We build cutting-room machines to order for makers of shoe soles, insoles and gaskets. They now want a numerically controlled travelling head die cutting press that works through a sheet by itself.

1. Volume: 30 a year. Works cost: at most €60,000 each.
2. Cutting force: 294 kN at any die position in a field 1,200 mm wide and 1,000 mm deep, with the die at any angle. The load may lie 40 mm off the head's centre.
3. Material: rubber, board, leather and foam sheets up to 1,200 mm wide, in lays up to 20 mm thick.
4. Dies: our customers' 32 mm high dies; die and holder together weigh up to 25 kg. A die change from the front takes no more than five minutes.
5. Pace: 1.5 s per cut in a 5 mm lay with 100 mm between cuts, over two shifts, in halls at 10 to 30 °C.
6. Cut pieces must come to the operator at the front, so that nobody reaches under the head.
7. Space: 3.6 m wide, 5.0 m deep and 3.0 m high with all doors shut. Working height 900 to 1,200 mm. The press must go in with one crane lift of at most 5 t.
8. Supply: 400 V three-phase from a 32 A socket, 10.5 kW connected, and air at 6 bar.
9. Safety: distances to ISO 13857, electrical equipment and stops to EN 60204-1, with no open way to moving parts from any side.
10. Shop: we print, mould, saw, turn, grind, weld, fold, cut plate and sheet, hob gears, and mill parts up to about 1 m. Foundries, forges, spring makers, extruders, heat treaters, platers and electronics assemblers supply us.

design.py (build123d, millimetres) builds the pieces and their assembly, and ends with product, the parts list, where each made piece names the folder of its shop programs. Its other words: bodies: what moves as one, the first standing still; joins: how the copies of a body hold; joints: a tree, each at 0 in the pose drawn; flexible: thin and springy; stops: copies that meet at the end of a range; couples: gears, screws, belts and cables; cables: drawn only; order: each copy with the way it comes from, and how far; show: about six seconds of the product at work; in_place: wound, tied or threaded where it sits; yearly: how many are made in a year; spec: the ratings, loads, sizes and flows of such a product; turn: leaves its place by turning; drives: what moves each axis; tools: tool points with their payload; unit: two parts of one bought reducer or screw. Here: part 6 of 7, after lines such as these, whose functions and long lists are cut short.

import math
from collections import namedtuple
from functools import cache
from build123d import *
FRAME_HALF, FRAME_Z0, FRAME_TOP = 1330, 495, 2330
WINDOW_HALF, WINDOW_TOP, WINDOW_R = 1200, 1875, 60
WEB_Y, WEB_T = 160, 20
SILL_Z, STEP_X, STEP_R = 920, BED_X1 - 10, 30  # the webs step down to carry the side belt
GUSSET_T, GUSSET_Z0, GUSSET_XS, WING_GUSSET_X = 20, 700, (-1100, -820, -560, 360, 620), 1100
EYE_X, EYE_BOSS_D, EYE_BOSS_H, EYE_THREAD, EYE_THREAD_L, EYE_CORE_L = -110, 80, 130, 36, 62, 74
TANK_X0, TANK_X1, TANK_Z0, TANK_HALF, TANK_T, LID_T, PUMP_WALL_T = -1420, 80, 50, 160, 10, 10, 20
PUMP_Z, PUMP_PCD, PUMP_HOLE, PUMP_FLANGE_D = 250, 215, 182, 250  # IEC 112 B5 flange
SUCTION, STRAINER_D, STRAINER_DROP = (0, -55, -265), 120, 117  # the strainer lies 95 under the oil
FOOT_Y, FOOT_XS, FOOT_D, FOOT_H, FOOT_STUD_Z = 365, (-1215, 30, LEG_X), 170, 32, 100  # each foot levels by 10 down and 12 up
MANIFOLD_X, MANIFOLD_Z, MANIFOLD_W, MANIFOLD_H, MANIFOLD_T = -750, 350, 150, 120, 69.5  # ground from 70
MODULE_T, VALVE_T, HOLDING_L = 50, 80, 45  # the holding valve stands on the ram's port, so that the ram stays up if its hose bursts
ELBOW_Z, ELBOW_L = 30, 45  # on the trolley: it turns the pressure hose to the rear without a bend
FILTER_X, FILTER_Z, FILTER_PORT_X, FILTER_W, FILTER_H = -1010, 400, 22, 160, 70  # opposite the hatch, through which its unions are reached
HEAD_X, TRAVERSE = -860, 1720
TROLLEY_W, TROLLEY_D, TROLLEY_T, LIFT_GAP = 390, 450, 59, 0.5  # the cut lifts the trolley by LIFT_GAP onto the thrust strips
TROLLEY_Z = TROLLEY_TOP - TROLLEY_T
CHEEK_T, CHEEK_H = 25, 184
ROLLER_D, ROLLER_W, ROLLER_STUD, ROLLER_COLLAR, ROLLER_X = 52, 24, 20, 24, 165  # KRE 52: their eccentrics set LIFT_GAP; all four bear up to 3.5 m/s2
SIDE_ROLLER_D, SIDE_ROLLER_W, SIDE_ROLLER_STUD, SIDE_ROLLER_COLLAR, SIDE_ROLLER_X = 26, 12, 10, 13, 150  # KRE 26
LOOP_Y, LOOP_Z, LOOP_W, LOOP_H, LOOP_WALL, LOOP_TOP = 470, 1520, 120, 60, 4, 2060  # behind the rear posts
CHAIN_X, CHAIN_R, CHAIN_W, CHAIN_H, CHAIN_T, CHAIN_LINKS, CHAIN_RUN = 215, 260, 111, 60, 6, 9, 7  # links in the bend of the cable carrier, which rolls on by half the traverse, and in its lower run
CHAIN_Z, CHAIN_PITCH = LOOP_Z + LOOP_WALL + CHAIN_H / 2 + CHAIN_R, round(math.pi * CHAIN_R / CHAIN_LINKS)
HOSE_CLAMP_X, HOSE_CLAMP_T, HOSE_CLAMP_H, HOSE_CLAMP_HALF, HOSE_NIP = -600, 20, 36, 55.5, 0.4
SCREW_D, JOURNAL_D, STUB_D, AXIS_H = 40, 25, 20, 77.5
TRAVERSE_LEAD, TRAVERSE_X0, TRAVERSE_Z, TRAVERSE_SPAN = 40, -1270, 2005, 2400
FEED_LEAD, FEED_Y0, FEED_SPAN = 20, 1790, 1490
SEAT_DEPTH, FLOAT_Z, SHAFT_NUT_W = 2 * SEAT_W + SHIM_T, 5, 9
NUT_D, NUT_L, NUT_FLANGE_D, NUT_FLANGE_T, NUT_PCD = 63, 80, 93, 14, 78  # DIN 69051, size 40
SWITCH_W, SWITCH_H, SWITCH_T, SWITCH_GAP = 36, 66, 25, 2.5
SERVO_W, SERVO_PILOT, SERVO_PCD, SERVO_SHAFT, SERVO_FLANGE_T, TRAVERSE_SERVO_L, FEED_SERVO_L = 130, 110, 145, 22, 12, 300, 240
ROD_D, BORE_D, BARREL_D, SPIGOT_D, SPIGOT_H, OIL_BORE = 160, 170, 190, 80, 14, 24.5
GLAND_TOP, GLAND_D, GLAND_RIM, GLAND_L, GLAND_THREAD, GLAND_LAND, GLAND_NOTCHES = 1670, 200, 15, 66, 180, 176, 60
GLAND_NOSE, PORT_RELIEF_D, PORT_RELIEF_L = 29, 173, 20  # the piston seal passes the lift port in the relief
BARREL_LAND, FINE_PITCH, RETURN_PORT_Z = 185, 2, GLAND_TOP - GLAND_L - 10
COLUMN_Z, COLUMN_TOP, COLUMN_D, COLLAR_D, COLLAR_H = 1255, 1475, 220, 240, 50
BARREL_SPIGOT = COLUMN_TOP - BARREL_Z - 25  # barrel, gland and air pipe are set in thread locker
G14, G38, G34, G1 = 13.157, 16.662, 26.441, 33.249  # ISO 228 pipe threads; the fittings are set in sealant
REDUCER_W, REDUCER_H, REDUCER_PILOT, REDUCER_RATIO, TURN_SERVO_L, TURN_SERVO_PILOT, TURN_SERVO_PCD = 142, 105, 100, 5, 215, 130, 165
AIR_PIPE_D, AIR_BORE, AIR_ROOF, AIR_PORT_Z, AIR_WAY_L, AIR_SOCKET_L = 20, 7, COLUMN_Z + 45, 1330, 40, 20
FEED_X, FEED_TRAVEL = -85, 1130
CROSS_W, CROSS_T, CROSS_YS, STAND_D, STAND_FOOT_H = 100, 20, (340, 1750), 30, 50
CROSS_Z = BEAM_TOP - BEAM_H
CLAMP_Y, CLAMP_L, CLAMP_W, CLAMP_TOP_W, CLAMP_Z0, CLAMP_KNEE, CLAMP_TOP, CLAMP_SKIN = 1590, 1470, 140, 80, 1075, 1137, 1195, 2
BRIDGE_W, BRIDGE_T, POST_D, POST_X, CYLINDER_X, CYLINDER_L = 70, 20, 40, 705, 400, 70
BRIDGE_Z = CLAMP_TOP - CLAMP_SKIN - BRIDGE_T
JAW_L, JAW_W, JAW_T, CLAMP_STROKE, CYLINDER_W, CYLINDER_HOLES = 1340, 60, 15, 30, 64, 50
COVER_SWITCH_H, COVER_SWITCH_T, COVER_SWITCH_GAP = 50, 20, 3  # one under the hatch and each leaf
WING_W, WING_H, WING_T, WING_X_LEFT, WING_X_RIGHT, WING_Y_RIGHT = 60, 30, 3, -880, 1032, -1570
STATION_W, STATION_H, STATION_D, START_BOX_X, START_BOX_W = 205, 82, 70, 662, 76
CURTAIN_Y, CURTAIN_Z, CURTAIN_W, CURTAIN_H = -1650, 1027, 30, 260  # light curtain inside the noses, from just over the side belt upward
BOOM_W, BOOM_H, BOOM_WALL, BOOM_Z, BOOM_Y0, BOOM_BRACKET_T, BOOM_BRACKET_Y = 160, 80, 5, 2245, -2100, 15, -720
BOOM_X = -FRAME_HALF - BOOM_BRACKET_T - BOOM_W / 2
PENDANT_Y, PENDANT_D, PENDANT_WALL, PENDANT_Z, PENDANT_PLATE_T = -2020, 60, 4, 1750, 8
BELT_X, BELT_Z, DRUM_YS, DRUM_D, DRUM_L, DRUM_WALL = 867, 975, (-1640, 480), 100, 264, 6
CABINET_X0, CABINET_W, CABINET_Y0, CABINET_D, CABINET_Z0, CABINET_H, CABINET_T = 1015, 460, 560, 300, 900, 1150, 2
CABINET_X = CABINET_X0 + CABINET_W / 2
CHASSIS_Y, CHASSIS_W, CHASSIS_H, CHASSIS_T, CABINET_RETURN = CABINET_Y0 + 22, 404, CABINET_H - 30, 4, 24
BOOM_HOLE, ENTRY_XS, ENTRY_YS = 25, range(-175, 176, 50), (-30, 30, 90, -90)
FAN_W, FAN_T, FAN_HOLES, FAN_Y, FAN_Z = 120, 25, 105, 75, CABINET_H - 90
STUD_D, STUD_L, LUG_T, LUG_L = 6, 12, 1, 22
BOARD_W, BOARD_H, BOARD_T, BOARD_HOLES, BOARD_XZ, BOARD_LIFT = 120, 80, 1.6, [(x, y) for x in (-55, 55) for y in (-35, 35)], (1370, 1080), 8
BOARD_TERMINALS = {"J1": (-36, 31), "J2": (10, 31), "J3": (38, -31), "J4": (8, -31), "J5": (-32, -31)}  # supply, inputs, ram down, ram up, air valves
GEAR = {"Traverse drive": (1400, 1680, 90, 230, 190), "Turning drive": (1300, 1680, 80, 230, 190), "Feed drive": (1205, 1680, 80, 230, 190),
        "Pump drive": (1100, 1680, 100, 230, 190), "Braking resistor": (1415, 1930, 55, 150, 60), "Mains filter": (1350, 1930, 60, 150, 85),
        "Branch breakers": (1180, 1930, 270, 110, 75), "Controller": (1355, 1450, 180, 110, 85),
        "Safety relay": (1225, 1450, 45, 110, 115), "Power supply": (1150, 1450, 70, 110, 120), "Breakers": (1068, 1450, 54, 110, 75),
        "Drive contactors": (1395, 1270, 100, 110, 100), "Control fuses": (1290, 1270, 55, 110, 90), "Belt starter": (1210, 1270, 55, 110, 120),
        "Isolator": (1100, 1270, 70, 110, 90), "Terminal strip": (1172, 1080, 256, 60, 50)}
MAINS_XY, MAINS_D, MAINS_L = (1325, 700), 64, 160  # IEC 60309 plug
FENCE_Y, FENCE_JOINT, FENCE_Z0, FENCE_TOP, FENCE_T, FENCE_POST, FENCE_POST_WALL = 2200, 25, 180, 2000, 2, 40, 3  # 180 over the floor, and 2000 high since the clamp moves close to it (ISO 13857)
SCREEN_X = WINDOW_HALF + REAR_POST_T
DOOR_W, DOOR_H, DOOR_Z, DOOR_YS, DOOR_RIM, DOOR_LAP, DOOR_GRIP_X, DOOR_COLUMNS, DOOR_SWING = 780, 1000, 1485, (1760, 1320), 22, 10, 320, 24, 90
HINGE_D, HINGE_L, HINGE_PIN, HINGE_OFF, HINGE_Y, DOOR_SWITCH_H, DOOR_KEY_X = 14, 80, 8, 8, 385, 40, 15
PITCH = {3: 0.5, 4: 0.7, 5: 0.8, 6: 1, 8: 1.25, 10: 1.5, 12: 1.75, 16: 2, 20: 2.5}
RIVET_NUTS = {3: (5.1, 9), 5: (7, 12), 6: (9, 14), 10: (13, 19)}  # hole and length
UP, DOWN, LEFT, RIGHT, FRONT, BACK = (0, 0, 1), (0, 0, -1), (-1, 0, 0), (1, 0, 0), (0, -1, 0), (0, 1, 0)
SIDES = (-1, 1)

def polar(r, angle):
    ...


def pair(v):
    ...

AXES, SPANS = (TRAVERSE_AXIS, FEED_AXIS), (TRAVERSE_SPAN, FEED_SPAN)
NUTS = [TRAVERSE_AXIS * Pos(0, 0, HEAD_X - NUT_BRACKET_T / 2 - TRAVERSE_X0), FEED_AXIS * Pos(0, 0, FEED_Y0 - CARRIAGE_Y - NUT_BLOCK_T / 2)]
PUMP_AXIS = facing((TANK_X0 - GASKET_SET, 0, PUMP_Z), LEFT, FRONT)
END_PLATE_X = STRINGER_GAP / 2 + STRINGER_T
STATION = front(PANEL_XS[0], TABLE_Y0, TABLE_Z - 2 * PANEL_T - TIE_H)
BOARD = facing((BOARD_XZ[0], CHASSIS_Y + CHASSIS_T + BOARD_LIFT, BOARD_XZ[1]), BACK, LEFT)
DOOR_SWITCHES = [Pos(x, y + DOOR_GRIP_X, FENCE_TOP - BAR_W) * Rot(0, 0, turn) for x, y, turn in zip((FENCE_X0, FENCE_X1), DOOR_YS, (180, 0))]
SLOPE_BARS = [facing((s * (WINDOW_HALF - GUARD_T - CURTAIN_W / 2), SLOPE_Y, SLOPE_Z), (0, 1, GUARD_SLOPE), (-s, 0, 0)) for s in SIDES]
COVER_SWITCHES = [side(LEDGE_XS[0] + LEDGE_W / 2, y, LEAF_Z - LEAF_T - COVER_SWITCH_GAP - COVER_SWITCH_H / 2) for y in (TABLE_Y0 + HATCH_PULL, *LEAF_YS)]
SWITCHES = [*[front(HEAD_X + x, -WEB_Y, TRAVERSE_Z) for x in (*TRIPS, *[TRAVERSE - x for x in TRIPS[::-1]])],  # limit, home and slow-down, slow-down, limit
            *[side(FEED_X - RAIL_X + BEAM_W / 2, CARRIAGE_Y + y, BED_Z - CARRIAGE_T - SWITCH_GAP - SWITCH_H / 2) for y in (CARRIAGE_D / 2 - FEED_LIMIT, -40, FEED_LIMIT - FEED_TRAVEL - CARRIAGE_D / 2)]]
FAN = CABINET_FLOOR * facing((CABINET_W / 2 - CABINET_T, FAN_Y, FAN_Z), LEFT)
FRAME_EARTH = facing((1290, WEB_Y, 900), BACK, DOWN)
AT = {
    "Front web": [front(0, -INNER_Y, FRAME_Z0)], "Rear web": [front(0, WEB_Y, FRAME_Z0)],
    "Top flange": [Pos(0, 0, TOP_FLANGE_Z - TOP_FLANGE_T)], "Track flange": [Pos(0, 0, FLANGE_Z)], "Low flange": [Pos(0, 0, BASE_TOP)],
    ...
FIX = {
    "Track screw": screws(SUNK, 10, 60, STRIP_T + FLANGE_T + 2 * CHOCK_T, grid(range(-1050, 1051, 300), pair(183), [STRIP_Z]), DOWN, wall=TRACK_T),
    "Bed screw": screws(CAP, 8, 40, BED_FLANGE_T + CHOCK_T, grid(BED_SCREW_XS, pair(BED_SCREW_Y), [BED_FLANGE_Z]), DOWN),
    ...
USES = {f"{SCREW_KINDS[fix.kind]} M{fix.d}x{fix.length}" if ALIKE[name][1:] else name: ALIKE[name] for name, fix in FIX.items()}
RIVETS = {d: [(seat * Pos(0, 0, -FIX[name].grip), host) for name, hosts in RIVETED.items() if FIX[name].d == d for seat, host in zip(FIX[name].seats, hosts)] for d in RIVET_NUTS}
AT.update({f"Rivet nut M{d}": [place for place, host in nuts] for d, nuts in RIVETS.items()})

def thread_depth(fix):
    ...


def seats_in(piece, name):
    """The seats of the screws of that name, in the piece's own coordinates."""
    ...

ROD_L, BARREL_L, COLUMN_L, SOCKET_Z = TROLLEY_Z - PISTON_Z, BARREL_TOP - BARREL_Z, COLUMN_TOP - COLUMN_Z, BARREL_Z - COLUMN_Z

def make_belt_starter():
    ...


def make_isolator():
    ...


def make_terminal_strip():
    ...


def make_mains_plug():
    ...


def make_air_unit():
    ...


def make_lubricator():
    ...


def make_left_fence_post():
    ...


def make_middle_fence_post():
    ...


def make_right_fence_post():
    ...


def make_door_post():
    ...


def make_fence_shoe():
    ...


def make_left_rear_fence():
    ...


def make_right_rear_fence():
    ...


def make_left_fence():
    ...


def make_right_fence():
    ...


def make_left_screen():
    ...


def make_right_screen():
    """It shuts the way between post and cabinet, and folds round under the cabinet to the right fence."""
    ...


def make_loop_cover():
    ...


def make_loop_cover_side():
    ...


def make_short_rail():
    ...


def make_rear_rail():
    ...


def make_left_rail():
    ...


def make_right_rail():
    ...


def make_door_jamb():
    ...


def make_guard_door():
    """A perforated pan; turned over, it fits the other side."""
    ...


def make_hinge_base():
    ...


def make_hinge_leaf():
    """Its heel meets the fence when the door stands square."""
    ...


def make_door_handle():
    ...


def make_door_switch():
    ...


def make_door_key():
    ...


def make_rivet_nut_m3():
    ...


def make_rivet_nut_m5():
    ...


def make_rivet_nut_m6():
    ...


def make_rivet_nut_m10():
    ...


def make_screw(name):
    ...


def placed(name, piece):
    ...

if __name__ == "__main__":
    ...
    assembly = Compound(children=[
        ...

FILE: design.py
        AT["Belt starter"][0] * make_belt_starter(),  # Belt starter-1
        AT["Isolator"][0] * make_isolator(),  # Isolator-1
        AT["Terminal strip"][0] * make_terminal_strip(),  # Terminal strip-1
        AT["Mains plug"][0] * make_mains_plug(),  # Mains plug-1
        AT["Air unit"][0] * make_air_unit(),  # Air unit-1
        AT["Lubricator"][0] * make_lubricator(),  # Lubricator-1
        AT["Left fence post"][0] * make_left_fence_post(),  # Left fence post-1
        AT["Middle fence post"][0] * make_middle_fence_post(),  # Middle fence post-1
        AT["Right fence post"][0] * make_right_fence_post(),  # Right fence post-1
        *placed("Fence shoe", make_fence_shoe()),  # Fence shoe
        AT["Left rear fence"][0] * make_left_rear_fence(),  # Left rear fence-1
        AT["Right rear fence"][0] * make_right_rear_fence(),  # Right rear fence-1
        AT["Left fence"][0] * make_left_fence(),  # Left fence-1
        AT["Right fence"][0] * make_right_fence(),  # Right fence-1
        AT["Door post"][0] * make_door_post(),  # Door post-1
        AT["Left screen"][0] * make_left_screen(),  # Left screen-1
        AT["Right screen"][0] * make_right_screen(),  # Right screen-1
        AT["Loop cover"][0] * make_loop_cover(),  # Loop cover-1
        *placed("Loop cover side", make_loop_cover_side()),  # Loop cover side
        *placed("Short rail", make_short_rail()),  # Short rail
        *placed("Rear rail", make_rear_rail()),  # Rear rail
        *placed("Left rail", make_left_rail()),  # Left rail
        *placed("Right rail", make_right_rail()),  # Right rail
        *placed("Door jamb", make_door_jamb()),  # Door jamb
        *placed("Guard door", make_guard_door()),  # Guard door
        *placed("Hinge base", make_hinge_base()),  # Hinge base
        *placed("Hinge leaf", make_hinge_leaf()),  # Hinge leaf
        *placed("Door handle", make_door_handle()),  # Door handle
        *placed("Door switch", make_door_switch()),  # Door switch
        *placed("Door key", make_door_key()),  # Door key
        *placed("Rivet nut M3", make_rivet_nut_m3()),  # Rivet nut M3
        *placed("Rivet nut M5", make_rivet_nut_m5()),  # Rivet nut M5
        *placed("Rivet nut M6", make_rivet_nut_m6()),  # Rivet nut M6
        *placed("Rivet nut M10", make_rivet_nut_m10()),  # Rivet nut M10
        *placed("Track screw", make_screw("Track screw")),  # Track screw
        *placed("Cap screw M8x40", make_screw("Cap screw M8x40")),  # Cap screw M8x40
        *placed("Hatch screw", make_screw("Hatch screw")),  # Hatch screw
        *placed("Glass screw", make_screw("Glass screw")),  # Glass screw
        *placed("Pump screw", make_screw("Pump screw")),  # Pump screw
        *placed("Manifold screw", make_screw("Manifold screw")),  # Manifold screw
        *placed("Valve screw", make_screw("Valve screw")),  # Valve screw
        *placed("Cap screw M8x20", make_screw("Cap screw M8x20")),  # Cap screw M8x20
        *placed("Cheek screw", make_screw("Cheek screw")),  # Cheek screw
        *placed("Bracket screw", make_screw("Bracket screw")),  # Bracket screw
        *placed("Loop bracket screw", make_screw("Loop bracket screw")),  # Loop bracket screw
        *placed("Distributor screw", make_screw("Distributor screw")),  # Distributor screw
        *placed("Hexagon screw M8x16", make_screw("Hexagon screw M8x16")),  # Hexagon screw M8x16
        *placed("Block screw", make_screw("Block screw")),  # Block screw
        *placed("Motor plate screw", make_screw("Motor plate screw")),  # Motor plate screw
        *placed("Belt cover screw", make_screw("Belt cover screw")),  # Belt cover screw
        *placed("Hose clamp screw", make_screw("Hose clamp screw")),  # Hose clamp screw
        *placed("Nut screw", make_screw("Nut screw")),  # Nut screw
        *placed("Grub screw M6x10", make_screw("Grub screw M6x10")),  # Grub screw M6x10
        *placed("Cap screw M4x20", make_screw("Cap screw M4x20")),  # Cap screw M4x20
        *placed("Rod screw", make_screw("Rod screw")),  # Rod screw
        *placed("Guide screw", make_screw("Guide screw")),  # Guide screw
        *placed("Setter screw", make_screw("Setter screw")),  # Setter screw
        *placed("Cap screw M6x40", make_screw("Cap screw M6x40")),  # Cap screw M6x40
        *placed("Cap screw M5x16", make_screw("Cap screw M5x16")),  # Cap screw M5x16
        *placed("Slewing screw", make_screw("Slewing screw")),  # Slewing screw
        *placed("Countersunk screw M8x25", make_screw("Countersunk screw M8x25")),  # Countersunk screw M8x25
        *placed("Skirt screw", make_screw("Skirt screw")),  # Skirt screw
        *placed("Rib screw", make_screw("Rib screw")),  # Rib screw
        *placed("Countersunk screw M5x12", make_screw("Countersunk screw M5x12")),  # Countersunk screw M5x12
        *placed("Turning servo screw", make_screw("Turning servo screw")),  # Turning servo screw
        *placed("Wheel screw", make_screw("Wheel screw")),  # Wheel screw
        *placed("Head plate screw", make_screw("Head plate screw")),  # Head plate screw
        *placed("Countersunk screw M6x25", make_screw("Countersunk screw M6x25")),  # Countersunk screw M6x25
        *placed("Latch screw", make_screw("Latch screw")),  # Latch screw
        *placed("Feeder screw", make_screw("Feeder screw")),  # Feeder screw
        *placed("Rail screw", make_screw("Rail screw")),  # Rail screw
        *placed("Countersunk screw M12x40", make_screw("Countersunk screw M12x40")),  # Countersunk screw M12x40
        *placed("Tray screw", make_screw("Tray screw")),  # Tray screw
        *placed("Post screw", make_screw("Post screw")),  # Post screw
        *placed("Cylinder screw", make_screw("Cylinder screw")),  # Cylinder screw
        *placed("Jaw screw", make_screw("Jaw screw")),  # Jaw screw
        *placed("Button screw M6x12", make_screw("Button screw M6x12")),  # Button screw M6x12
        *placed("Edge screw", make_screw("Edge screw")),  # Edge screw
        *placed("Clip screw", make_screw("Clip screw")),  # Clip screw
        *placed("Table screw", make_screw("Table screw")),  # Table screw
        *placed("Button screw M6x16", make_screw("Button screw M6x16")),  # Button screw M6x16
        *placed("Station screw", make_screw("Station screw")),  # Station screw
        *placed("Start box screw", make_screw("Start box screw")),  # Start box screw
        *placed("Cam screw", make_screw("Cam screw")),  # Cam screw
        *placed("Button screw M5x10", make_screw("Button screw M5x10")),  # Button screw M5x10
        *placed("Lath screw", make_screw("Lath screw")),  # Lath screw
        *placed("Button screw M8x16", make_screw("Button screw M8x16")),  # Button screw M8x16
        *placed("Sign screw", make_screw("Sign screw")),  # Sign screw
        *placed("Hood screw", make_screw("Hood screw")),  # Hood screw
        *placed("Boom screw", make_screw("Boom screw")),  # Boom screw
        *placed("Cap screw M6x16", make_screw("Cap screw M6x16")),  # Cap screw M6x16
        *placed("Belt frame screw", make_screw("Belt frame screw")),  # Belt frame screw
        *placed("End plate screw", make_screw("End plate screw")),  # End plate screw
        *placed("Take-up screw", make_screw("Take-up screw")),  # Take-up screw
        *placed("Worm box screw", make_screw("Worm box screw")),  # Worm box screw
        *placed("Button screw M5x12", make_screw("Button screw M5x12")),  # Button screw M5x12
        *placed("Cabinet screw", make_screw("Cabinet screw")),  # Cabinet screw
        *placed("Chassis screw", make_screw("Chassis screw")),  # Chassis screw
        *placed("Button screw M6x10", make_screw("Button screw M6x10")),  # Button screw M6x10
        *placed("Switchgear screw", make_screw("Switchgear screw")),  # Switchgear screw
        *placed("Board screw", make_screw("Board screw")),  # Board screw
        *placed("Fan screw", make_screw("Fan screw")),  # Fan screw
        *placed("Earth screw", make_screw("Earth screw")),  # Earth screw
        *placed("Door switch screw", make_screw("Door switch screw")),  # Door switch screw
        *placed("Door key screw", make_screw("Door key screw")),  # Door key screw
    ])

S235, S355, WEAR, C45, CRMO, STAINLESS, ALU = "mild steel S235", "structural steel S355", "wear steel 450 HB", "steel C45", "alloy steel 42CrMo4", "stainless steel 304", "aluminium 6061-T6"
GREEN, ORANGE, BLACK, BRIGHT, GREY = "#4a5233 paint", "#e0541e paint", "#1b1c20 paint", "steel", "#c9cbc6 plastic"


# Threads that join two made pieces: (male, diameter, pitch, from z, to z)
THREADS = {"Barrel": [(True, BARREL_D, FINE_PITCH, BARREL_SPIGOT, BARREL_SPIGOT + 26), (False, GLAND_THREAD, FINE_PITCH, BARREL_L, BARREL_L - 20)], "Gland": [(True, GLAND_THREAD, FINE_PITCH, GLAND_NOSE, GLAND_L - GLAND_RIM - 4)],
           "Column": [(False, BARREL_D, FINE_PITCH, COLUMN_L, SOCKET_Z + BARREL_SPIGOT + 3), (False, 16, PITCH[16], AIR_ROOF - COLUMN_Z, AIR_ROOF - COLUMN_Z + 16)], "Air pipe": [(True, 16, PITCH[16], 12, 4)]}


def axial(threads):
    return [{"male": male, "d": d, "pitch": pitch, "from": [0, 0, a], "to": [0, 0, b]} for male, d, pitch, a, b in threads]


def made(material, finish, *names):
    folder = lambda name: name.lower().replace(" ", "_").replace("-", "_")
    return {name: {"folder": folder(name), "material": material, "finish": finish, **({"threads": axial(THREADS[name])} if name in THREADS else {})} for name in names}


def bought(name, title, finish, grams=None, material="steel", tapped=(), threads=(), reach=200, ports=()):
    """A bought piece. tapped: the screws that go into it; threads: (male, diameter, pitch, from z, to z) on its own axis; ports: other threads."""
    found = [*axial(threads), *ports]
    for screw_name in tapped:
        fix = FIX[screw_name]
        for seat in [s for s in seats_in(name, screw_name) if s.position.length < reach]:
            ends = [[round(v, 3) for v in (seat * Pos(0, 0, -z)).position] for z in (fix.grip, fix.grip + thread_depth(fix))]
            found.append({"male": False, "d": fix.d, "pitch": PITCH[fix.d], "from": ends[0], "to": ends[1]})
    return {name: {"bought": title, "finish": finish, "material": material, **({"grams": grams} if grams else {}), **({"threads": found} if found else {})}}


def unit(title, *parts):
    """The parts of one bought unit, each (name, finish, grams, tapped ...)."""
    return {k: v for name, finish, grams, *tapped in parts for k, v in bought(name, title, finish, grams, tapped=tapped).items()}


def screw_and_nut(name, lead, span, grams):
    title, ends = f"ball screw {SCREW_D} x {lead} with flange nut", [(True, JOURNAL_D, 1.5, 0, -12), (True, JOURNAL_D, 1.5, span - FLOAT_Z, span + 6)]
    return {**bought(f"{name} screw", title, BRIGHT, grams, threads=ends), **bought(f"{name} nut", title, BRIGHT, 1600)}


def copy_of(name, k):
    """The name of copy k of a piece, or of screw k of a fixing."""
    piece, uses = next(((piece, uses) for piece, uses in USES.items() if name in uses), (name, [name]))
    return f"{piece}-{sum(len(FIX[use].seats) for use in uses[:uses.index(name)]) + k}"


def every(*names):
    return [copy_of(name, k + 1) for name in names for k in range(len(FIX[name].seats if name in FIX else AT[name]))]


def some(name, *numbers):
    return [copy_of(name, k) for k in numbers]


def at(place, *point):
    return [round(v, 3) for v in (place * Pos(*point or (0, 0, 0))).position]


def toward(place, way=UP):
    return [round(v, 6) + 0 for v in (place * Pos(way)).position - place.position]


def put(copies, way, travel=200):
    return {"put": every(copies) if copies in [*AT] else [copies] if isinstance(copies, str) else copies, "from": list(way), "travel": travel}


def each(name, way=UP, travel=60, numbers=None):
    """Steps that bring copies, or drive screws, each along its own axis."""
    places, ways = FIX[name].seats if name in FIX else AT[name], {}
    for k in numbers or range(1, len(places) + 1):
        ways.setdefault(tuple(toward(places[k - 1], way)), []).append(copy_of(name, k))
    return [put(copies, out, FIX[name].length + 2 if name in FIX else travel) for out, copies in ways.items()]


def along(copies, *moves):
    return {"put": copies, "path": [list(move) for move in moves]}


def poured(name):
    return {"put": every(name), "in_place": "poured"}


def drive(*names):
    return [step for name in names for step in each(name)]


def group(name, way, travel, *steps):
    """Builds the steps aside, then brings them in as one."""
    return [{"group": name, "steps": list(steps)}, {"put": ["@" + name], **({"from": list(way), "travel": travel} if travel else {"path": way} if way else {})}]


def welds(name, *others):
    return [[copy, other, "weld"] for copy in every(name) for other in others]


def paired(name, other, kind="weld", times=1):
    """Joins each copy of other to the next so many copies of name."""
    return [[copy, f"{other}-{k // times + 1}", kind] for k, copy in enumerate(every(name))]


def hinge(name, on, place, **more):
    return {"name": name, "type": "hinge", "on": on, "moves": name, "at": at(place), "axis": toward(place), **more}


def slide(name, on, moves, place, way, span, **more):
    return {"name": name, "type": "slide", "on": on, "moves": moves, "at": at(place), "axis": list(way), "range": list(span), **more}


def rivet(*hosts):
    """Steps that set the rivet nuts of these copies."""
    return [step for d, nuts in RIVETS.items() if (numbers := [k + 1 for k, (place, host) in enumerate(nuts) if host in hosts]) for step in each(f"Rivet nut M{d}", UP, 22, numbers)]


def hang_door(k, out, *hosts):
    """The steps that weld door k to its fence by the hinges, and fit its switch and handle."""
    two, inward = [2 * k - 1, 2 * k], [-v for v in out]
    return [put(f"Guard door-{k}", out), put(some("Hinge base", *two) + some("Hinge leaf", *two), out), *rivet(*hosts), put(f"Door key-{k}", inward), *each("Door key screw", numbers=two),
            put(f"Door switch-{k}", inward), *each("Door switch screw", numbers=two), put(f"Door handle-{k}", out), *each("Door handle screw", numbers=two)]


def screw_drive(k, name, nut_holder, *more):
    """The steps that put screw drive k together, and bring it to its seat."""
    axis, out = AXES[k - 1], toward(AXES[k - 1], DOWN)
    far, four = toward(axis), range(4 * k - 3, 4 * k + 1)
    bearing = lambda kind, n: [f"{kind} bearing inner-{n}", f"{kind} bearing outer-{n}"]
    return [*group(f"{name} screw", toward(axis, BACK), 200,
                   {"put": [f"{name} screw-1", f"{name} nut-1"]}, put(nut_holder, far, SPANS[k - 1]), *each("Nut screw", numbers=four), *more,
                   put(f"Screw block-{k}", out), put(f"Shim-{k}", out), put(bearing("Thrust", 2 * k), out), put(bearing("Thrust", 2 * k - 1), out), put(f"Shaft nut-{k}", out),
                   put(f"Screw block-{k + 2}", far), put(bearing("Screw", k), far), put(f"Shaft nut-{k + 2}", far),
                   put(f"Motor plate-{k}", out), *each("Motor plate screw", numbers=four),
                   put([f"{name} servo-1", f"{name} rotor-1"], far, 70), *each("Servo screw", numbers=four), *each("Servo nut", UP, 20, four), *each("Screw key", numbers=[k]),
                   put([f"Screw pulley-{k}", f"Motor pulley-{k}"], out, 60), *each("Screw pulley grub", numbers=[k]), *each("Motor pulley grub", numbers=[k]),
                   {"put": [f"Toothed belt-{k}"], "in_place": "wound"}),  # endless: slipped on with the motor slid in
            *each("Block screw", numbers=[*four, *(n + 8 for n in four)])]


# ---- Cables and hoses: the cable carrier takes them to the trolley
# The oil hoses are SAE 100R17: DN16 (26 outside) bends to R100, DN10 (18) to R65; the return hose is DN19 (28)
BEND = 4  # bend radius, in diameters
COLUMNS, ROWS = [CABINET_X + x for x in ENTRY_XS], [CABINET_Y0 + CABINET_D / 2 + y for y in ENTRY_YS]
TRUNK_Y, TRUNK_Z, TRUNK_PITCH = WEB_Y + 10, GUSSET_Z0 - 15, 17
RISER_X, LOOP_RETURN, BIGHT_Y = WINDOW_HALF + 22, LOOP_TOP - 210, 268
BLUE, EARTH = "blue plastic", "#9bc21e plastic"


def cable(d, *stretches, finish="black rubber"):
    """Each stretch, (body, corner, corner ...), is clipped along its corners; from one stretch to the next the cable hangs free. A fourth number is a corner's radius."""
    through = []
    for body, *corners in stretches:
        points = [Vector(c[:3]) for c in corners]
        ways = [(b - a).normalized() for a, b in zip(points, points[1:])]
        marks = [(points[0], ways[0])]
        for corner, point, a, b in zip(corners[1:], points[1:], ways, ways[1:]):
            reach = [*corner, BEND * d][3] * math.tan(math.radians(a.get_angle(b)) / 2)
            marks += [(point - a * reach, a), (point + b * reach, b)] if reach > 0.1 else []
        marks = [[body, [round(v, 1) for v in p], [round(v, 3) + 0 for v in way]] for p, way in (*marks, (points[-1], ways[-1]))]
        through += [mark for mark, before in zip(marks, [None, *marks]) if mark != before]
    return {"d": d, "finish": finish, "through": through}


def terminal(name, shift=0):
    """A terminal of the valve board, or one on the face of a unit in the cabinet."""
    if name in BOARD_TERMINALS:
        return at(BOARD, *BOARD_TERMINALS[name], BOARD_T)
    x, z, w, h, depth = GEAR[name]
    return x + shift, CHASSIS_Y + CHASSIS_T + depth, z + 8


def leave(source, column, row, level):
    """From a unit in the cabinet down through a gland to a level under the cabinet."""
    x, y = COLUMNS[column], ROWS[row]
    if source in BOARD_TERMINALS:
        start, face, z = terminal(source)
        return (start, face, z), (start, y, z), (x, y, z - 120), (x, y, level)
    middle, z, w, h, depth = GEAR[source]
    face = CHASSIS_Y + CHASSIS_T + depth
    if face > y:
        return (x, y, z - h / 2), (x, y, level)
    start = x if row == 0 else min(max(x + math.copysign(25, middle - x), middle - w / 2 + 6), middle + w / 2 - 6)
    return (start, face, z), (start, y, z), (x, y, z - 120), (x, y, level)


def trunk(source, column, row, lane, to_x):
    """On along the back of the frame."""
    z = TRUNK_Z - TRUNK_PITCH * lane
    return *leave(source, column, row, z), (COLUMNS[column], TRUNK_Y, z), (to_x, TRUNK_Y, z)


def aside(corners, x=None, y=None, z=None):
    """The corners, and one more at the coordinates that change."""
    return *corners, tuple(old if new is None else new for old, new in zip(corners[-1], (x, y, z)))


def over_beam(source, column, row, lane, end, height):
    """Up behind the right upright, along the beam and over it."""
    level, y = CABINET_Z0 - 60 - TRUNK_PITCH * lane, TRUNK_Y + 14 * lane
    return "frame", *leave(source, column, row, level), (RISER_X, y, level), (RISER_X, y, 2110), (end[0], y, 2110), (end[0], y, height), (*end[:2], height), end


def to_feeder(source, column, row, level, end):
    """Under the feeder and up, clear of its front cross bar."""
    y = max(end[1], CROSS_YS[0] + CROSS_W)
    return "frame", *leave(source, column, row, level), (end[0], ROWS[row], level), (end[0], y, level), *[(end[0], y, CROSS_Z + 45), (*end[:2], CROSS_Z + 45)][:2 * (y > end[1])], end


def to_front(source, column, row, lane, end, *more):
    """Over the sill beside the side belt, and on under the table."""
    x, level, z = BELT_X + END_PLATE_X + 11, 825 - 14 * lane, SILL_Z + 12 + 12 * lane
    inward = [(x + 40, ROWS[row], level)] if COLUMNS[column] > SCREEN_X else []
    return "frame", *leave(source, column, row, level), *inward, (x + 40, 250, level), (x + 40, 250, z), (x, 150, z), (x, -450, z), (x, -600, end[2]), (end[0], -700, end[2]), end, *more


def loop(d, y, start, *trolley):
    """From the corners at the start along the loop support, through the cable carrier and over the loop bracket."""
    floor, top, apex, tail = LOOP_Z + LOOP_WALL + d / 2, LOOP_TOP + d / 2, CHAIN_X + CHAIN_R, CHAIN_X - CHAIN_PITCH
    low, high = CHAIN_Z - CHAIN_R, CHAIN_Z + CHAIN_R
    return (("frame", *start, (HEAD_X - 70, y, 1740), (HEAD_X + 140, y, floor), (HOSE_CLAMP_X + 25, y, floor)),
            ("loop", (CHAIN_X - CHAIN_PITCH * CHAIN_RUN, y, low), (apex, y, low, CHAIN_R), (apex, y, high, CHAIN_R), (tail, y, high)),
            ("trolley", (HEAD_X + 50, y, top), (HEAD_X - 215, y, top), (HEAD_X - 215, y, LOOP_RETURN - 10), *trolley))


def under_switch(k):
    """The point under a cover switch, and its socket."""
    return at(COVER_SWITCHES[k], 0, -90, COVER_SWITCH_T / 2), at(COVER_SWITCHES[k], 0, -COVER_SWITCH_H / 2, COVER_SWITCH_T / 2)


def to_door(k, column, *way):
    """Along the foot of the fence, and up beside the doorway to its switch."""
    return cable(6, ("frame", *leave("Terminal strip", column, 3, way[0][2]), *way, (*way[-1][:2], FENCE_TOP - 190), at(DOOR_SWITCHES[k], -20, 0, -85), at(DOOR_SWITCHES[k], -20, 0, -DOOR_SWITCH_H)))


def riser(corners):
    return aside(corners, z=1740)


def to_ram(d, y, start, x, end, way, reach, drop=1760, **finish):
    """Round the loop, then in a hanging bight to a port on the ram that looks along way."""
    knee = [p + reach * w for p, w in zip(end, way)]
    return cable(d, *loop(d, y, start, (x, y, LOOP_RETURN - 10), (x, BIGHT_Y, drop + 35), (x, BIGHT_Y, drop - 15)), ("ram", (*knee[:2], knee[2] - BEND * d - 2), knee, end), **finish)


def jumper(d, source, target, layer, shift=0):
    """A lead between the terminals of two units in the cabinet."""
    ends = terminal(source, shift), terminal(target, shift)
    return cable(d, ("frame", ends[0], *[(x, ROWS[2] + layer, z) for x, y, z in ends], ends[1]))


def earth(k, shift):
    """From the earth bar to a lug."""
    start, end = terminal("Terminal strip", shift), at(AT["Earth lug"][k], LUG_L, 0, 3)
    return cable(5, ("frame", start, (start[0], end[1], start[2]), (*end[:2], start[2]), end), finish=EARTH)


def cylinder_port(s, y, z):
    return FEED_X + (CYLINDER_X - CYLINDER_W / 2) * s, CLAMP_Y + y, z


def socket(motor, width, length, hand):
    return at(AT[motor][0], width / 2 + 28, 20 * hand, length - 30)


def port_of(name, k, height):
    return at(AT[name][k], 0, 0, height)


OUT = (*polar(1, 35), 0)
SWITCH_ENDS = [at(place, 0, SWITCH_H / 2 * (1 if k < 4 else -1), 6) for k, place in enumerate(SWITCHES)]
PLUGS = [at(AT["Ram valve"][0], x, 0, 97) for x in pair(80)]
SERVICE_X, CLAMP_PORT_Z, CLAMP_TOP_PORT_Z = -WINDOW_HALF - 65, CLAMP_Z0 + 33, BRIDGE_Z - 12
NUT_PORT = at(NUTS[0], -26, 0, NUT_L - NUT_FLANGE_T)

# Supply rails
#   400 V 3~ 25 A, 4 mm2: plug, isolator, breakers, mains filter, the two drive contactors; on by 1.5 mm2 (pump 2.5) through a branch breaker each to the
#     traverse drive (10 A), feed and turning drives (6 A), pump drive (16 A) and, ahead of the contactors, the power supply (3 A); the belt starter has its own
#   24 V 10 A, 1.5 mm2: the power supply feeds the control fuses: 4 A each for valve board and brakes (0.75 mm2), and 2 A each (0.5 mm2) for controller and
#     console, safety circuit, sensors, stroke setter, and fan with lubricator
#   earth: the bar of the terminal strip goes to lugs of their own on cabinet, door and frame, and by a core of its cable to each motor
#   oil, 130 bar, to 68 l/min: strainer, pump, manifold, ram, filter, tank; air, 6 bar: air unit, clamp cylinders, die ejector
# Loads and signals
#   traverse servo (8 A, 24 A peak) and its brake: traverse drive, 4 x 2.5 + 2 x 0.75 mm2 and encoder cable; braking resistor on the drives' common DC link
#   feed servo (4 A, 12 A peak) and its brake: feed drive, 4 x 1.5 + 2 x 0.75 mm2 and encoder cable
#   turning servo (4 A, 12 A peak) and its brake: turning drive, 4 x 1.5 + 2 x 0.75 mm2 and encoder cable, in the loop
#   pump motor (8 A, 15 A for 0.3 s in the cut): pump drive, 4 x 2.5 mm2 screened; belt motor (0.6 A): belt starter, 4 x 1 mm2
#   ram valve (2 x 1.5 A) and air valves (3 x 0.1 A): valve board, 0.75 mm2; lubricator and pressure switch: controller
#   stroke setter, the switch in its rod and the stroke probe: controller, 12 x 0.5 mm2, in the loop
#   seven limit and slow-down switches, start button and console: controller inputs, by way of the terminal strip
#   both parts of the light curtain, two door switches, three cover switches, and the stop buttons of button station and console: two channels to the safety relay
# Stop (category 1, EN 60204-1): the relay cuts the valve board's supply at once, so the ram valve centres and holds the ram, and the drives brake under power
#   (the head in 0.2 s and 64 mm); 0.3 s later it drops safe torque off and the contactors, the motor brakes close and the doors unlock. It is reset by hand
CABLES = [
    cable(16, ("frame", *leave("Isolator", 0, 1, MAINS_D / 2), (*MAINS_XY, MAINS_D / 2), at(AT["Mains plug"][0]))),
    *[jumper(*link) for link in ((11, "Isolator", "Breakers", 0), (11, "Breakers", "Mains filter", 12, 10), (11, "Mains filter", "Drive contactors", 24, -10), (11, "Drive contactors", "Branch breakers", 36, 25),
                                 (11, "Breakers", "Branch breakers", 24, -12), (8, "Branch breakers", "Power supply", 0, -12), (8, "Branch breakers", "Traverse drive", 14, 12),
                                 (8, "Branch breakers", "Turning drive", 36, 0), (8, "Branch breakers", "Feed drive", 45, -20), (9, "Branch breakers", "Pump drive", 14, -35),
                                 (11, "Drive contactors", "Belt starter", -20, -10), (8, "Traverse drive", "Braking resistor", 52, -12), (6, "Power supply", "Control fuses", -20, 12),
                                 (5, "Control fuses", "Safety relay", -30, 10), (5, "Control fuses", "Controller", -40, -12), (6, "Control fuses", "Terminal strip", -10, 0),
                                 (5, "Safety relay", "Controller", -30, -5), (5, "Safety relay", "Drive contactors", -10, -15), (5, "Safety relay", "Feed drive", 20, 5),
                                 (5, "Controller", "Traverse drive", 5, -5), (5, "Turning drive", "Traverse drive", 5, -25), (5, "Feed drive", "Turning drive", 5, 20), (5, "Pump drive", "Feed drive", 5, 10),
                                 (6, "Controller", "J2", 20, 30), (6, "Safety relay", "J1", -35, 15), (8, "Controller", "Terminal strip", 45, -60), (5, "Safety relay", "Terminal strip", 30, 0))],
    cable(4, ("frame", terminal("Control fuses", 20), (terminal("Control fuses", 20)[0], ROWS[2], terminal("Control fuses")[2]), (at(FAN, 0, 0, 12)[0], ROWS[2], 1600), (at(FAN, 0, 0, 12)[0], ROWS[2], CABINET_Z0 + FAN_Z - FAN_W / 2))),
    earth(0, 110), earth(1, 95),
    cable(5, ("frame", *leave("Terminal strip", 4, 3, 815), at(FRAME_EARTH, 85, 0, 60), at(FRAME_EARTH, 85, 0, 3), at(FRAME_EARTH, LUG_L, 0, 3)), finish=EARTH),
    # Traverse
    cable(13, over_beam("Traverse drive", 7, 1, 4, socket("Traverse servo", SERVO_W, TRAVERSE_SERVO_L, 1), FRAME_TOP + 45)),
    cable(9, over_beam("Traverse drive", 6, 1, 3, socket("Traverse servo", SERVO_W, TRAVERSE_SERVO_L, -1), FRAME_TOP + 20)),
    *[cable(5, over_beam("Terminal strip", *gland, lane, end, FRAME_TOP + 15)) for gland, lane, end in zip(((3, 2), (4, 2), (5, 2), (3, 3)), (0, 1, 2, 0.5), SWITCH_ENDS)],
    # Feeder
    cable(12, to_feeder("Feed drive", 3, 1, 730, socket("Feed servo", SERVO_W, FEED_SERVO_L, 1))), cable(9, to_feeder("Feed drive", 2, 1, 755, socket("Feed servo", SERVO_W, FEED_SERVO_L, -1))),
    *[cable(5, to_feeder("Terminal strip", k, 0, 795 - 10 * k, SWITCH_ENDS[4 + k])) for k in range(3)],
    *[cable(6, ("frame", (SERVICE_X + 12 * s, WEB_Y + 70, 1320), (SERVICE_X + 12 * s, 310, 1320), (SERVICE_X + 12 * s, 310, 450 + 5 * s),
                 (SERVICE_X + 12 * s, TRUNK_Y, 450 + 5 * s), (-1130, TRUNK_Y, 450 + 5 * s), (-1130, 720, 450 + 5 * s), (FEED_X - 200 + 5 * s, 720, 450 + 5 * s), (FEED_X - 200 + 5 * s, 1000, 450 + 5 * s)),
            ("tray", (FEED_X - 200 + 5 * s, CLAMP_Y + 95, 700), (FEED_X - 200 + 5 * s, CLAMP_Y + 95, CLAMP_PORT_Z), *[(FEED_X + 205, CLAMP_Y + 95, CLAMP_PORT_Z)][:s + 1],
             (FEED_X + 205 * s, CLAMP_Y + 15, CLAMP_PORT_Z), *[(FEED_X + 255, CLAMP_Y + 15, CLAMP_PORT_Z), (FEED_X + 310, CLAMP_Y + 15, z)][:s + 1], cylinder_port(s, 15, z)), finish=BLUE)
      for s, z in zip(SIDES, (CLAMP_PORT_Z, CLAMP_TOP_PORT_Z))],
    *[cable(6, ("tray", cylinder_port(-1, -15, z), cylinder_port(1, -15, z)), finish=BLUE) for z in (CLAMP_PORT_Z, CLAMP_TOP_PORT_Z)],
    # Front of the table
    cable(9, to_front("Belt starter", 3, 0, 0, at(AT["Belt motor"][0], 74, -44, 96))), cable(8, to_front("Terminal strip", 0, 2, 1, at(STATION, 0, -27, -STATION_D))),
    cable(6, to_front("Terminal strip", 1, 2, 2, at(AT["Start box"][0], 0, -40, -60))),
    cable(5, to_front("Terminal strip", 0, 3, 3, (1122, WING_Y_RIGHT - 25, 975), (1122, WING_Y_RIGHT - 25, CURTAIN_Z + 50), at(AT["Light curtain"][0], 0, -55, 50), at(AT["Light curtain"][0], 0, -CURTAIN_W / 2, 50))),
    cable(5, ("frame", at(AT["Light curtain"][0], 0, -CURTAIN_W / 2, CURTAIN_H - 40), at(SLOPE_BARS[1], 0, -85, 90), at(SLOPE_BARS[1], 0, -CURTAIN_W / 2, 90))),
    cable(5, to_front("Terminal strip", 1, 3, 4, *under_switch(1))), *[cable(5, ("frame", *under_switch(1)[::-1], *under_switch(k))) for k in (0, 2)],
    # Doors
    to_door(0, 2, (955, ROWS[3], 225), (955, FENCE_Y - 50, 225), (-1150, FENCE_Y - 50, 225)), to_door(1, 2, (965, ROWS[3], 240), (965, DOOR_YS[1] + DOOR_W / 2 + 10, 240)),

    cable(10, ("frame", *aside(aside(trunk("Terminal strip", 4, 0, 4, 15 - FRAME_HALF), y=340), z=BOOM_Z + 50), (BOOM_X, 260, BOOM_Z + 50), (BOOM_X, PENDANT_Y, BOOM_Z + 50), at(CONSOLE))),
    # Power unit and services
    cable(12, ("frame", *aside(trunk("Pump drive", 1, 1, 0, -1290), z=PUMP_Z + 122), at(AT["Pump motor"][0], -TRUNK_Y, 122, 145), at(AT["Pump motor"][0], -55, 122, 145))),
    *[cable(6, ("frame", *aside(aside(trunk(f"J{3 + k}", 5 + k, 0, 1 + k, x), y=y + 50), z=z), (x, y, z))) for k, (x, y, z) in enumerate(PLUGS)],
    cable(7, ("frame", *aside(aside(trunk("J5", 7, 0, 3, SERVICE_X - 62), y=WEB_Y + 70), z=1290), (SERVICE_X - 30, WEB_Y + 68, 1290))),
    cable(5, ("frame", *aside(aside(trunk("Controller", 6, 2, 8, MANIFOLD_X + 260), y=TRUNK_Y + 45), z=180), port_of("Pressure switch", 0, 110), port_of("Pressure switch", 0, 55))),
    cable(5, ("frame", *aside(aside(trunk("Controller", 7, 2, 9, SERVICE_X), y=WEB_Y + 130), z=1660), (SERVICE_X, WEB_Y + 100, 1660))),
    cable(26, ("frame", at(PUMP_AXIS, 0, 55, -190), at(PUMP_AXIS, 0, 175, -190), port_of("Pressure union", 1, 240), port_of("Pressure union", 1, 28))),
    cable(28, ("frame", port_of("Tank union", 0, 28), (*port_of("Tank union", 0, 135), 100), (*port_of("Tank union", 1, 135), 100), port_of("Tank union", 1, 28))),
    cable(28, ("frame", port_of("Tank union", 2, 28), port_of("Tank union", 2, 145), (*port_of("Tank union", 2, 145)[:2], TANK_Z0 + 40), (TANK_X1 - 150, 20, TANK_Z0 + 40))),  # returns under the oil, at the far end from the strainer
    # The side bands of the cable carrier's upper run, by which the trolley moves its bend
    *[cable(CHAIN_T, ("loop", (CHAIN_X - CHAIN_PITCH, y, CHAIN_Z + CHAIN_R), (CHAIN_X - CHAIN_PITCH - 20, y, CHAIN_Z + CHAIN_R)),
            ("trolley", (HEAD_X + 50, y, CHAIN_Z + CHAIN_R), (HEAD_X + HOSE_CLAMP_T / 2, y, CHAIN_Z + CHAIN_R)), finish="black plastic") for y in [LOOP_Y + v for v in pair((CHAIN_W - CHAIN_T) / 2)]],
    # Loop to the head: oil down, oil up, turning servo, its encoder, air, signals, lubricant
    cable(26, *loop(26, LOOP_Y - 32, (port_of("Pressure union", 0, 28), port_of("Pressure union", 0, 150), (-1160, LOOP_Y + 90, MANIFOLD_Z + 210), (-1160, LOOP_Y + 90, 1740)),
                    at(AT["Pressure elbow"][0], LOOP_Y - 32, 0, ELBOW_Z), at(AT["Pressure elbow"][0], ELBOW_L, 0, ELBOW_Z))),
    to_ram(18, LOOP_Y - 9, riser((port_of("Return union", 0, 26), port_of("Return union", 0, 110), (port_of("Return union", 0, 110)[0], LOOP_Y + 120, MANIFOLD_Z), (-1160, LOOP_Y + 120, MANIFOLD_Z))),
           HEAD_X + 285, port_of("Return union", 1, 26), OUT, 74, 1710),
    to_ram(12, LOOP_Y + 7, riser(aside(trunk("Turning drive", 5, 1, 5, -1160), y=LOOP_Y + 145)), HEAD_X + 190, socket("Turning servo", REDUCER_W, TURN_SERVO_L, -1), BACK, 50),
    to_ram(9, LOOP_Y + 18, riser(aside(trunk("Turning drive", 4, 1, 6, -1160), y=LOOP_Y + 163)), HEAD_X + 140, socket("Turning servo", REDUCER_W, TURN_SERVO_L, 1), BACK, 50),
    to_ram(8, LOOP_Y + 27, ((SERVICE_X + 25, WEB_Y + 70, 1280), (SERVICE_X + 25, 275, 1280), (SERVICE_X + 25, 268, 1740), (-1170, 245, 1740)), HEAD_X + 110, port_of("Air fitting", 0, 22), OUT, 60, 1640, finish=BLUE),
    cable(8, *loop(8, LOOP_Y + 36, riser(aside(trunk("Controller", 2, 2, 7, -1160), y=LOOP_Y + 180)), (HEAD_X - 290, 150, 1750), at(AT["Stroke setter"][0], -130, 0, -110), at(AT["Stroke setter"][0], -82, 0, -110))),
    cable(5, ("trolley", at(AT["Stroke setter"][0], 0, 40, -70), at(AT["Stroke probe"][0], -39, 0, -70), at(AT["Stroke probe"][0], -15, 0, -70))),
    cable(4, *loop(4, LOOP_Y + 43, ((SERVICE_X + 25, 250, 1685), (SERVICE_X + 25, 250, 1715), (-1150, 250, 1715)), (HEAD_X - 215, LOOP_Y + 43, TROLLEY_Z - 16),
                   (HEAD_X - 215, -TROLLEY_D / 2 - 5, TROLLEY_Z - 16), at(AT["Oil distributor"][0], -51, 0, -16))),
    cable(4, ("trolley", at(AT["Oil distributor"][0], 51, -7.5, -6), (HEAD_X + TROLLEY_W / 2 + 8, NUT_PORT[1], TROLLEY_Z - 6), (HEAD_X + TROLLEY_W / 2 + 8, *NUT_PORT[1:]), NUT_PORT)),
]


product = {
    "name": "Travelling head cutting press S 530 CN",
    "yearly": 30,
    "pieces": {
        **made(S355, GREEN, "Front web", "Rear web", "Top flange", "Track flange", "Low flange", "Bed flange", "Sill", "Upright liner", "Beam rib", "Bed rib", "Front gusset", "Rear gusset",
               "Wing gusset", "Right strap", "Left strap", "Boom bracket", "Eye boss"),
        **made(S355, BRIGHT, "Bed plate", "Drive hub", "Drum hub"), **made(S235, BRIGHT, "Drum", "Tank tie"),
        **made(S235, GREEN, "Left rear post", "Right rear post", "Hanger", "Hanger plate", "Buffer post", "Tank front", "Tank back", "Tank end", "Pump wall", "Tank floor", "Tank lid", "Leg", "Base panel",
               "Tank outrigger", "Leg outrigger", "Toe sole", "Toe cheek", "Toe top", "Tank hatch", "Filler neck", "Loop support", "Loop end plate", "Feed beam", "Beam plate",
               "Front cross bar", "Rear cross bar", "Front feed stop", "Rear feed stop", "Belt cover", "Lock keeper", "Stand", "Table plate", "Left table arm", "Right table arm", "Arm cap", "Table bar", "Front tie", "Table tie", "Ledge",
               "Left wing tube", "Right wing tube", "Wing cap", "Wing tie", "Left wing", "Right wing", "Table panel", "Guard side", "Guard roof", "Guard lip", "Hood front", "Hood lid",
               "Hood end", "Band rail", "Band", "Hood stay", "Boom", "Boom cap", "Pendant tube", "Pendant plate", "Drive box", "Drive box floor", "Left stringer", "Right stringer", "Rung",
               "Slider bed", "Take-up lug", "Drive plate", "Nose plate", "Take-up plate", "Cabinet", "Cabinet floor", "Cabinet roof", "Cabinet door", "Left fence post", "Middle fence post",
               "Right fence post", "Fence shoe", "Left rear fence", "Right rear fence", "Left fence", "Right fence", "Door post", "Left screen", "Right screen", "Loop cover", "Loop cover side",
               "Short rail", "Rear rail", "Left rail", "Right rail", "Door jamb", "Guard door", "Front ledge"),
        **made(WEAR, BRIGHT, "Thrust strip", "Track", "Thrust ring"),
        **made(S355, ORANGE, "Trolley", "Cheek", "Barrel", "Column"),
        **made(S235, ORANGE, "Loop bracket", "Guide sleeve", "Sleeve flange", "Striker", "Striker spacer", "Housing plate", "Housing skirt", "Housing rib", "Clamp cover", "Clamp cover end"),
        **made(S355, "blackened steel", "Screw block", "Motor plate", "Nut bracket", "Nut fork", "Nut block", "Manifold", "Gib", "Die stop"), **made(S355, BLACK, "Carriage", "Tray edge"),
        **made(S235, "blackened steel", "Pad clip"),
        **made(S235, "zinc steel", "Clamp post", "Clamp bridge", "Clamp jaw", "Belt spacer", "Chassis spacer", "Cover spacer", "Lock cam"),
        **made("galvanised steel DX51D", "zinc steel", "Chassis"),
        **made(CRMO, "chrome", "Piston rod"), **made(CRMO, BRIGHT, "Gear wheel", "Pinion"), **made(C45, "zinc steel", "Gland"), **made("hardened shaft steel", BRIGHT, "Guide rod"),
        **made("brass C360", "brass", "Air pipe"), **made("phosphor bronze", "bronze", "Guide bush"),
        **made("aluminium 7075-T6", ORANGE, "Head plate"), **made(ALU, "aluminium", "Tray", "Die carrier"), **made("aluminium 5052-H32", "white paint", "Sign plate"),
        **made(STAINLESS, "stainless steel", "Table leaf", "Table hatch", "Hatch hook", "Stop plate"),
        **made("phenolic laminate", "black plastic", "Slide sheet"), **made("foam", "black rubber", "Carrier seal"),
        **made("PP", "#dcdcd6 plastic", "Cutting pad"), **made("beech", "beech", "Guide lath"), **made("rubber NBR", "black rubber", "Tank gasket", "Pump gasket", "Manifold gasket", "Filter gasket"),
        **made("PP", "black plastic", "Hose clamp"), **made("FR4", "green", "Valve board"),
        **{name: {"bought": "steel-filled epoxy chocking resin", "finish": "dark grey plastic", "material": "epoxy resin", "grams": grams}
           for name, grams in (("Bed chock", 9900), ("Strip chock", 1750), ("Track chock", 880), ("Rail chock", 430))},
        **bought("Cable carrier", "cable carrier 99 x 47 inside, R 260, 2700 long, self-supporting, with end brackets", "black plastic", 5400, "PA6-GF30"),
        **bought("Lifting eye", "eye bolt DIN 580 M36", "zinc steel", 2650, threads=[(True, EYE_THREAD, 4, 0, -54)]),
        **bought("Buffer", "rubber buffer 40 x 30 with M8 stud", "black rubber", 70, "rubber", threads=[(True, 8, PITCH[8], 0, -20)]),
        **bought("Levelling foot", "levelling mount 170 with M20 stud", BLACK, 3800, threads=[(True, 20, PITCH[20], FOOT_H, FOOT_STUD_Z)]),
        **bought("Stand foot", "levelling foot 100 with M16 stud", BLACK, 750, threads=[(True, 16, PITCH[16], 24, 80)]),
        "Foot nut": {"bought": "ISO4032 M20"}, "Foot lock nut": {"bought": "ISO4032 M20"}, "Stand nut": {"bought": "ISO4032 M16"},
        "Roller nut": {"bought": "ISO4035 M20x1.5"}, "Lock nut": {"bought": "ISO4035 M16x1.5"}, "Side roller nut": {"bought": "ISO4035 M10x1"},
        "Servo nut": {"bought": "ISO7040 M8"}, "Earth nut": {"bought": "ISO4032 M6"}, "Earth stud": {"bought": f"STUD M{STUD_D}x{STUD_L}"},
        **{name: piece for d, (outside, length) in RIVET_NUTS.items()
           for name, piece in bought(f"Rivet nut M{d}", f"blind rivet nut M{d}, flush head", "zinc steel", threads=[(False, d, PITCH[d], 0, -length)]).items()},
        **bought("Dowel", "hardened dowel pin ISO 8734 10 m6 x 40", BRIGHT, 24), **bought("Shim", "shim ring DIN 988 42 x 52 x 0.5", BRIGHT, 3),
        **bought("Hub washer", "shaft end washer 5.3 x 22 x 2", "zinc steel", 6),
        **bought("Hub key", "parallel key DIN 6885 A 5 x 5 x 40", BRIGHT, 8), **bought("Earth lug", "ring terminal M6 for 6 mm2, with serrated face", "brass", 4, "copper"),
        **bought("Drain plug", "drain plug DIN 910 G3/8 with sealing ring", "zinc steel", 35, threads=[(True, G38, 1.337, 0, -TANK_T)]),
        **bought("Strainer", "suction strainer G1, 125 um, 90 l/min, on its pipe", "zinc steel", 600, threads=[(True, G1, 2.309, 0, 15)]),
        **bought("Filler cap", "push-in breather cap for a 44 bore", "red plastic", 60, "TPE"),
        **bought("Sight glass", "oil level gauge, 76 centres, with hollow bolts", "aluminium", 120, "aluminium"),
        **bought("Pump", "internal gear pump 22 cm3, 210 bar, 200 to 3200 rpm, with coupling and bell housing", "aluminium", 13400, "aluminium",
                 ports=[{"male": False, "d": G1, "pitch": 2.309, "from": list(SUCTION), "to": at(Pos(SUCTION), 0, 18, 0)}]),
        **bought("Pump motor", "induction motor IEC 112 B5, four poles, for inverter duty, 400 V 4 kW", BLACK, 33000),  # its shaft turns the coupling in the bell housing; neither is drawn
        **bought("Relief valve", "sandwich relief valve ISO 4401-05, set to 135 bar", "blackened steel", 2700),
        **bought("Holding valve", "counterbalance valve G3/8 for 20 l/min, set to 25 bar, with a nipple for the ram's port", "blackened steel", 600,
                 threads=[(True, G38, 1.337, 0, -9), (False, G38, 1.337, HOLDING_L, HOLDING_L - 13)]),
        **bought("Ram valve", "monitored 4/3 solenoid valve ISO 4401-05, P open to T in the middle, 24 V 36 W", "blackened steel", 5600),
        **bought("Oil filter", "spin-on return filter 100 l/min, 25 um, with two G3/4 ports in its flange", "white paint", 1300, "aluminium",
                 ports=[{"male": False, "d": G34, "pitch": 1.814, "from": [x, 0, 0], "to": [x, 0, 18]} for x in pair(FILTER_PORT_X)]),
        **bought("Pressure switch", "pressure switch 250 bar G1/4, 24 V", "zinc steel", 150, threads=[(True, G14, 1.337, 0, -10)]),
        **bought("Pressure union", "hose union G3/4", "zinc steel", 130, threads=[(True, G34, 1.814, 0, -15)]),
        **bought("Tank union", "return hose union G3/4", "zinc steel", 110, threads=[(True, G34, 1.814, 0, -15)]),
        **bought("Pressure elbow", "adjustable hose elbow G3/4", "zinc steel", 260, threads=[(True, G34, 1.814, 0, -15)]),
        **bought("Return union", "hose union G3/8", "zinc steel", 50, threads=[(True, G38, 1.337, 0, -9)]),
        **bought("Air fitting", "push-in fitting G1/4 for 8 mm tube", "brass", 30, "brass", threads=[(True, G14, 1.337, 0, -9)]),
        **bought("Roller stud", "eccentric cam roller bearing KRE 52", BRIGHT, 220, threads=[(True, ROLLER_STUD, 1.5, CHEEK_T - 2, 41)]), **bought("Roller", "eccentric cam roller bearing KRE 52", BRIGHT, 240),
        **bought("Side roller stud", "eccentric cam roller bearing KRE 26", BRIGHT, 35, threads=[(True, SIDE_ROLLER_STUD, 1, -9, -23)]), **bought("Side roller", "eccentric cam roller bearing KRE 26", BRIGHT, 28),
        **bought("Oil distributor", "four-way lubricant metering block, spare outlets plugged", "zinc steel", 550),
        **screw_and_nut("Traverse", TRAVERSE_LEAD, TRAVERSE_SPAN, 21000), **screw_and_nut("Feed", FEED_LEAD, FEED_SPAN, 13000),
        **unit("angular contact bearing 7205 2RS", ("Thrust bearing inner", BRIGHT, 60), ("Thrust bearing outer", BRIGHT, 75)),
        "Screw bearing inner": {"bought": "BEARING 6205"}, "Screw bearing outer": {"bought": "BEARING 6205"},
        "Drum bearing inner": {"bought": "BEARING 6004"}, "Drum bearing outer": {"bought": "BEARING 6004"},
        **bought("Screw key", "parallel key DIN 6885 A 6 x 6 x 32", BRIGHT, 9), **bought("Mains plug", "plug IEC 60309, 400 V 32 A, five pins", "red plastic", 260, "PA6"),
        **bought("Shaft nut", "self-locking nut KMK 5", "blackened steel", 30, threads=[(False, JOURNAL_D, 1.5, 0, SHAFT_NUT_W)]),
        **unit("servo motor 130 frame, 400 V 3 kW, 14.3 N m at 2000 rpm, brake and absolute encoder", ("Traverse servo", BLACK, 16300), ("Traverse rotor", BRIGHT, 300)),
        **unit("servo motor 130 frame, 400 V 1.5 kW, 7.2 N m at 2000 rpm, brake and absolute encoder", ("Feed servo", BLACK, 10500), ("Feed rotor", BRIGHT, 300)),
        **unit("servo motor 142 frame, 400 V 1.5 kW, 7.2 N m at 2000 rpm, brake and absolute encoder", ("Turning servo", BLACK, 11700), ("Turning rotor", BRIGHT, 320)),
        **bought("Screw pulley", "timing pulley AT10, 40 teeth", "aluminium", 900, "aluminium", ["Screw pulley grub"]),
        **bought("Motor pulley", "timing pulley AT10, 20 teeth, flanged", "aluminium", 210, "aluminium", ["Motor pulley grub"]),
        **bought("Toothed belt", "timing belt 25 AT10 660", "black rubber", 100, "rubber"),
        **bought("Limit switch", "inductive proximity switch, 8 mm range, 24 V", "yellow plastic", 30, "PBT"),
        **bought("Spigot seal", "ORING 75.3x3", "black rubber", material="rubber NBR"), **bought("Barrel seal", "ORING 180.3x3", "black rubber", material="rubber NBR"),
        **bought("Gland seal", "ORING 171.3x3", "black rubber", material="rubber NBR"), **bought("Air seal", "ORING 15.3x3", "black rubber", material="rubber NBR"),
        **bought("Piston seal", "piston seal 170 x 155 x 10", "black rubber", 45, "rubber NBR"), **bought("Rod seal", "rod seal 160 x 170 x 8", "black rubber", 25, "rubber NBR"),
        **bought("Wiper", "wiper 160 x 168 x 5", "black rubber", 12, "rubber NBR"),
        **{name: {"bought": f"split guide ring 1.5 x 25 for {d}", "finish": "brown plastic", "material": "phenolic fabric laminate", "grams": 25, "flexible": True} for name, d in (("Piston ring", BORE_D), ("Rod ring", ROD_D))},
        **unit("worm gear linear actuator 24 V 200 N, 40 stroke, with an optical switch in the tip of its rod", ("Stroke setter", "#454850 paint", 2900), ("Setter rod", BRIGHT, 200)),
        **unit("linear position transducer, 150 stroke, 24 V", ("Stroke probe", "aluminium", 380), ("Probe rod", BRIGHT, 160)),
        **unit("sealed axial and radial roller bearing 100 x 185 x 38 with bolt holes, 370 kN at rest", ("Slewing outer", BRIGHT, 2000), ("Slewing inner", BRIGHT, 2100, "Wheel screw")),
        **unit("planetary reducer 142 frame, 5:1, keyed input", ("Reducer", ORANGE, 12000, "Reducer screw", "Turning servo screw"), ("Reducer output", BRIGHT, 540), ("Reducer input", BRIGHT, 700)),
        **unit("spring latch block", ("Die latch", "blackened steel", 310), ("Latch bolt", "blackened steel", 60)), **bought("Die", "sole cutting die, 32 high, hardened steel band", "blackened steel", 650, tapped=["Die screw"]),
        **bought("Rail", "profile rail guide size 25 with sealed runners", BRIGHT, 4400),
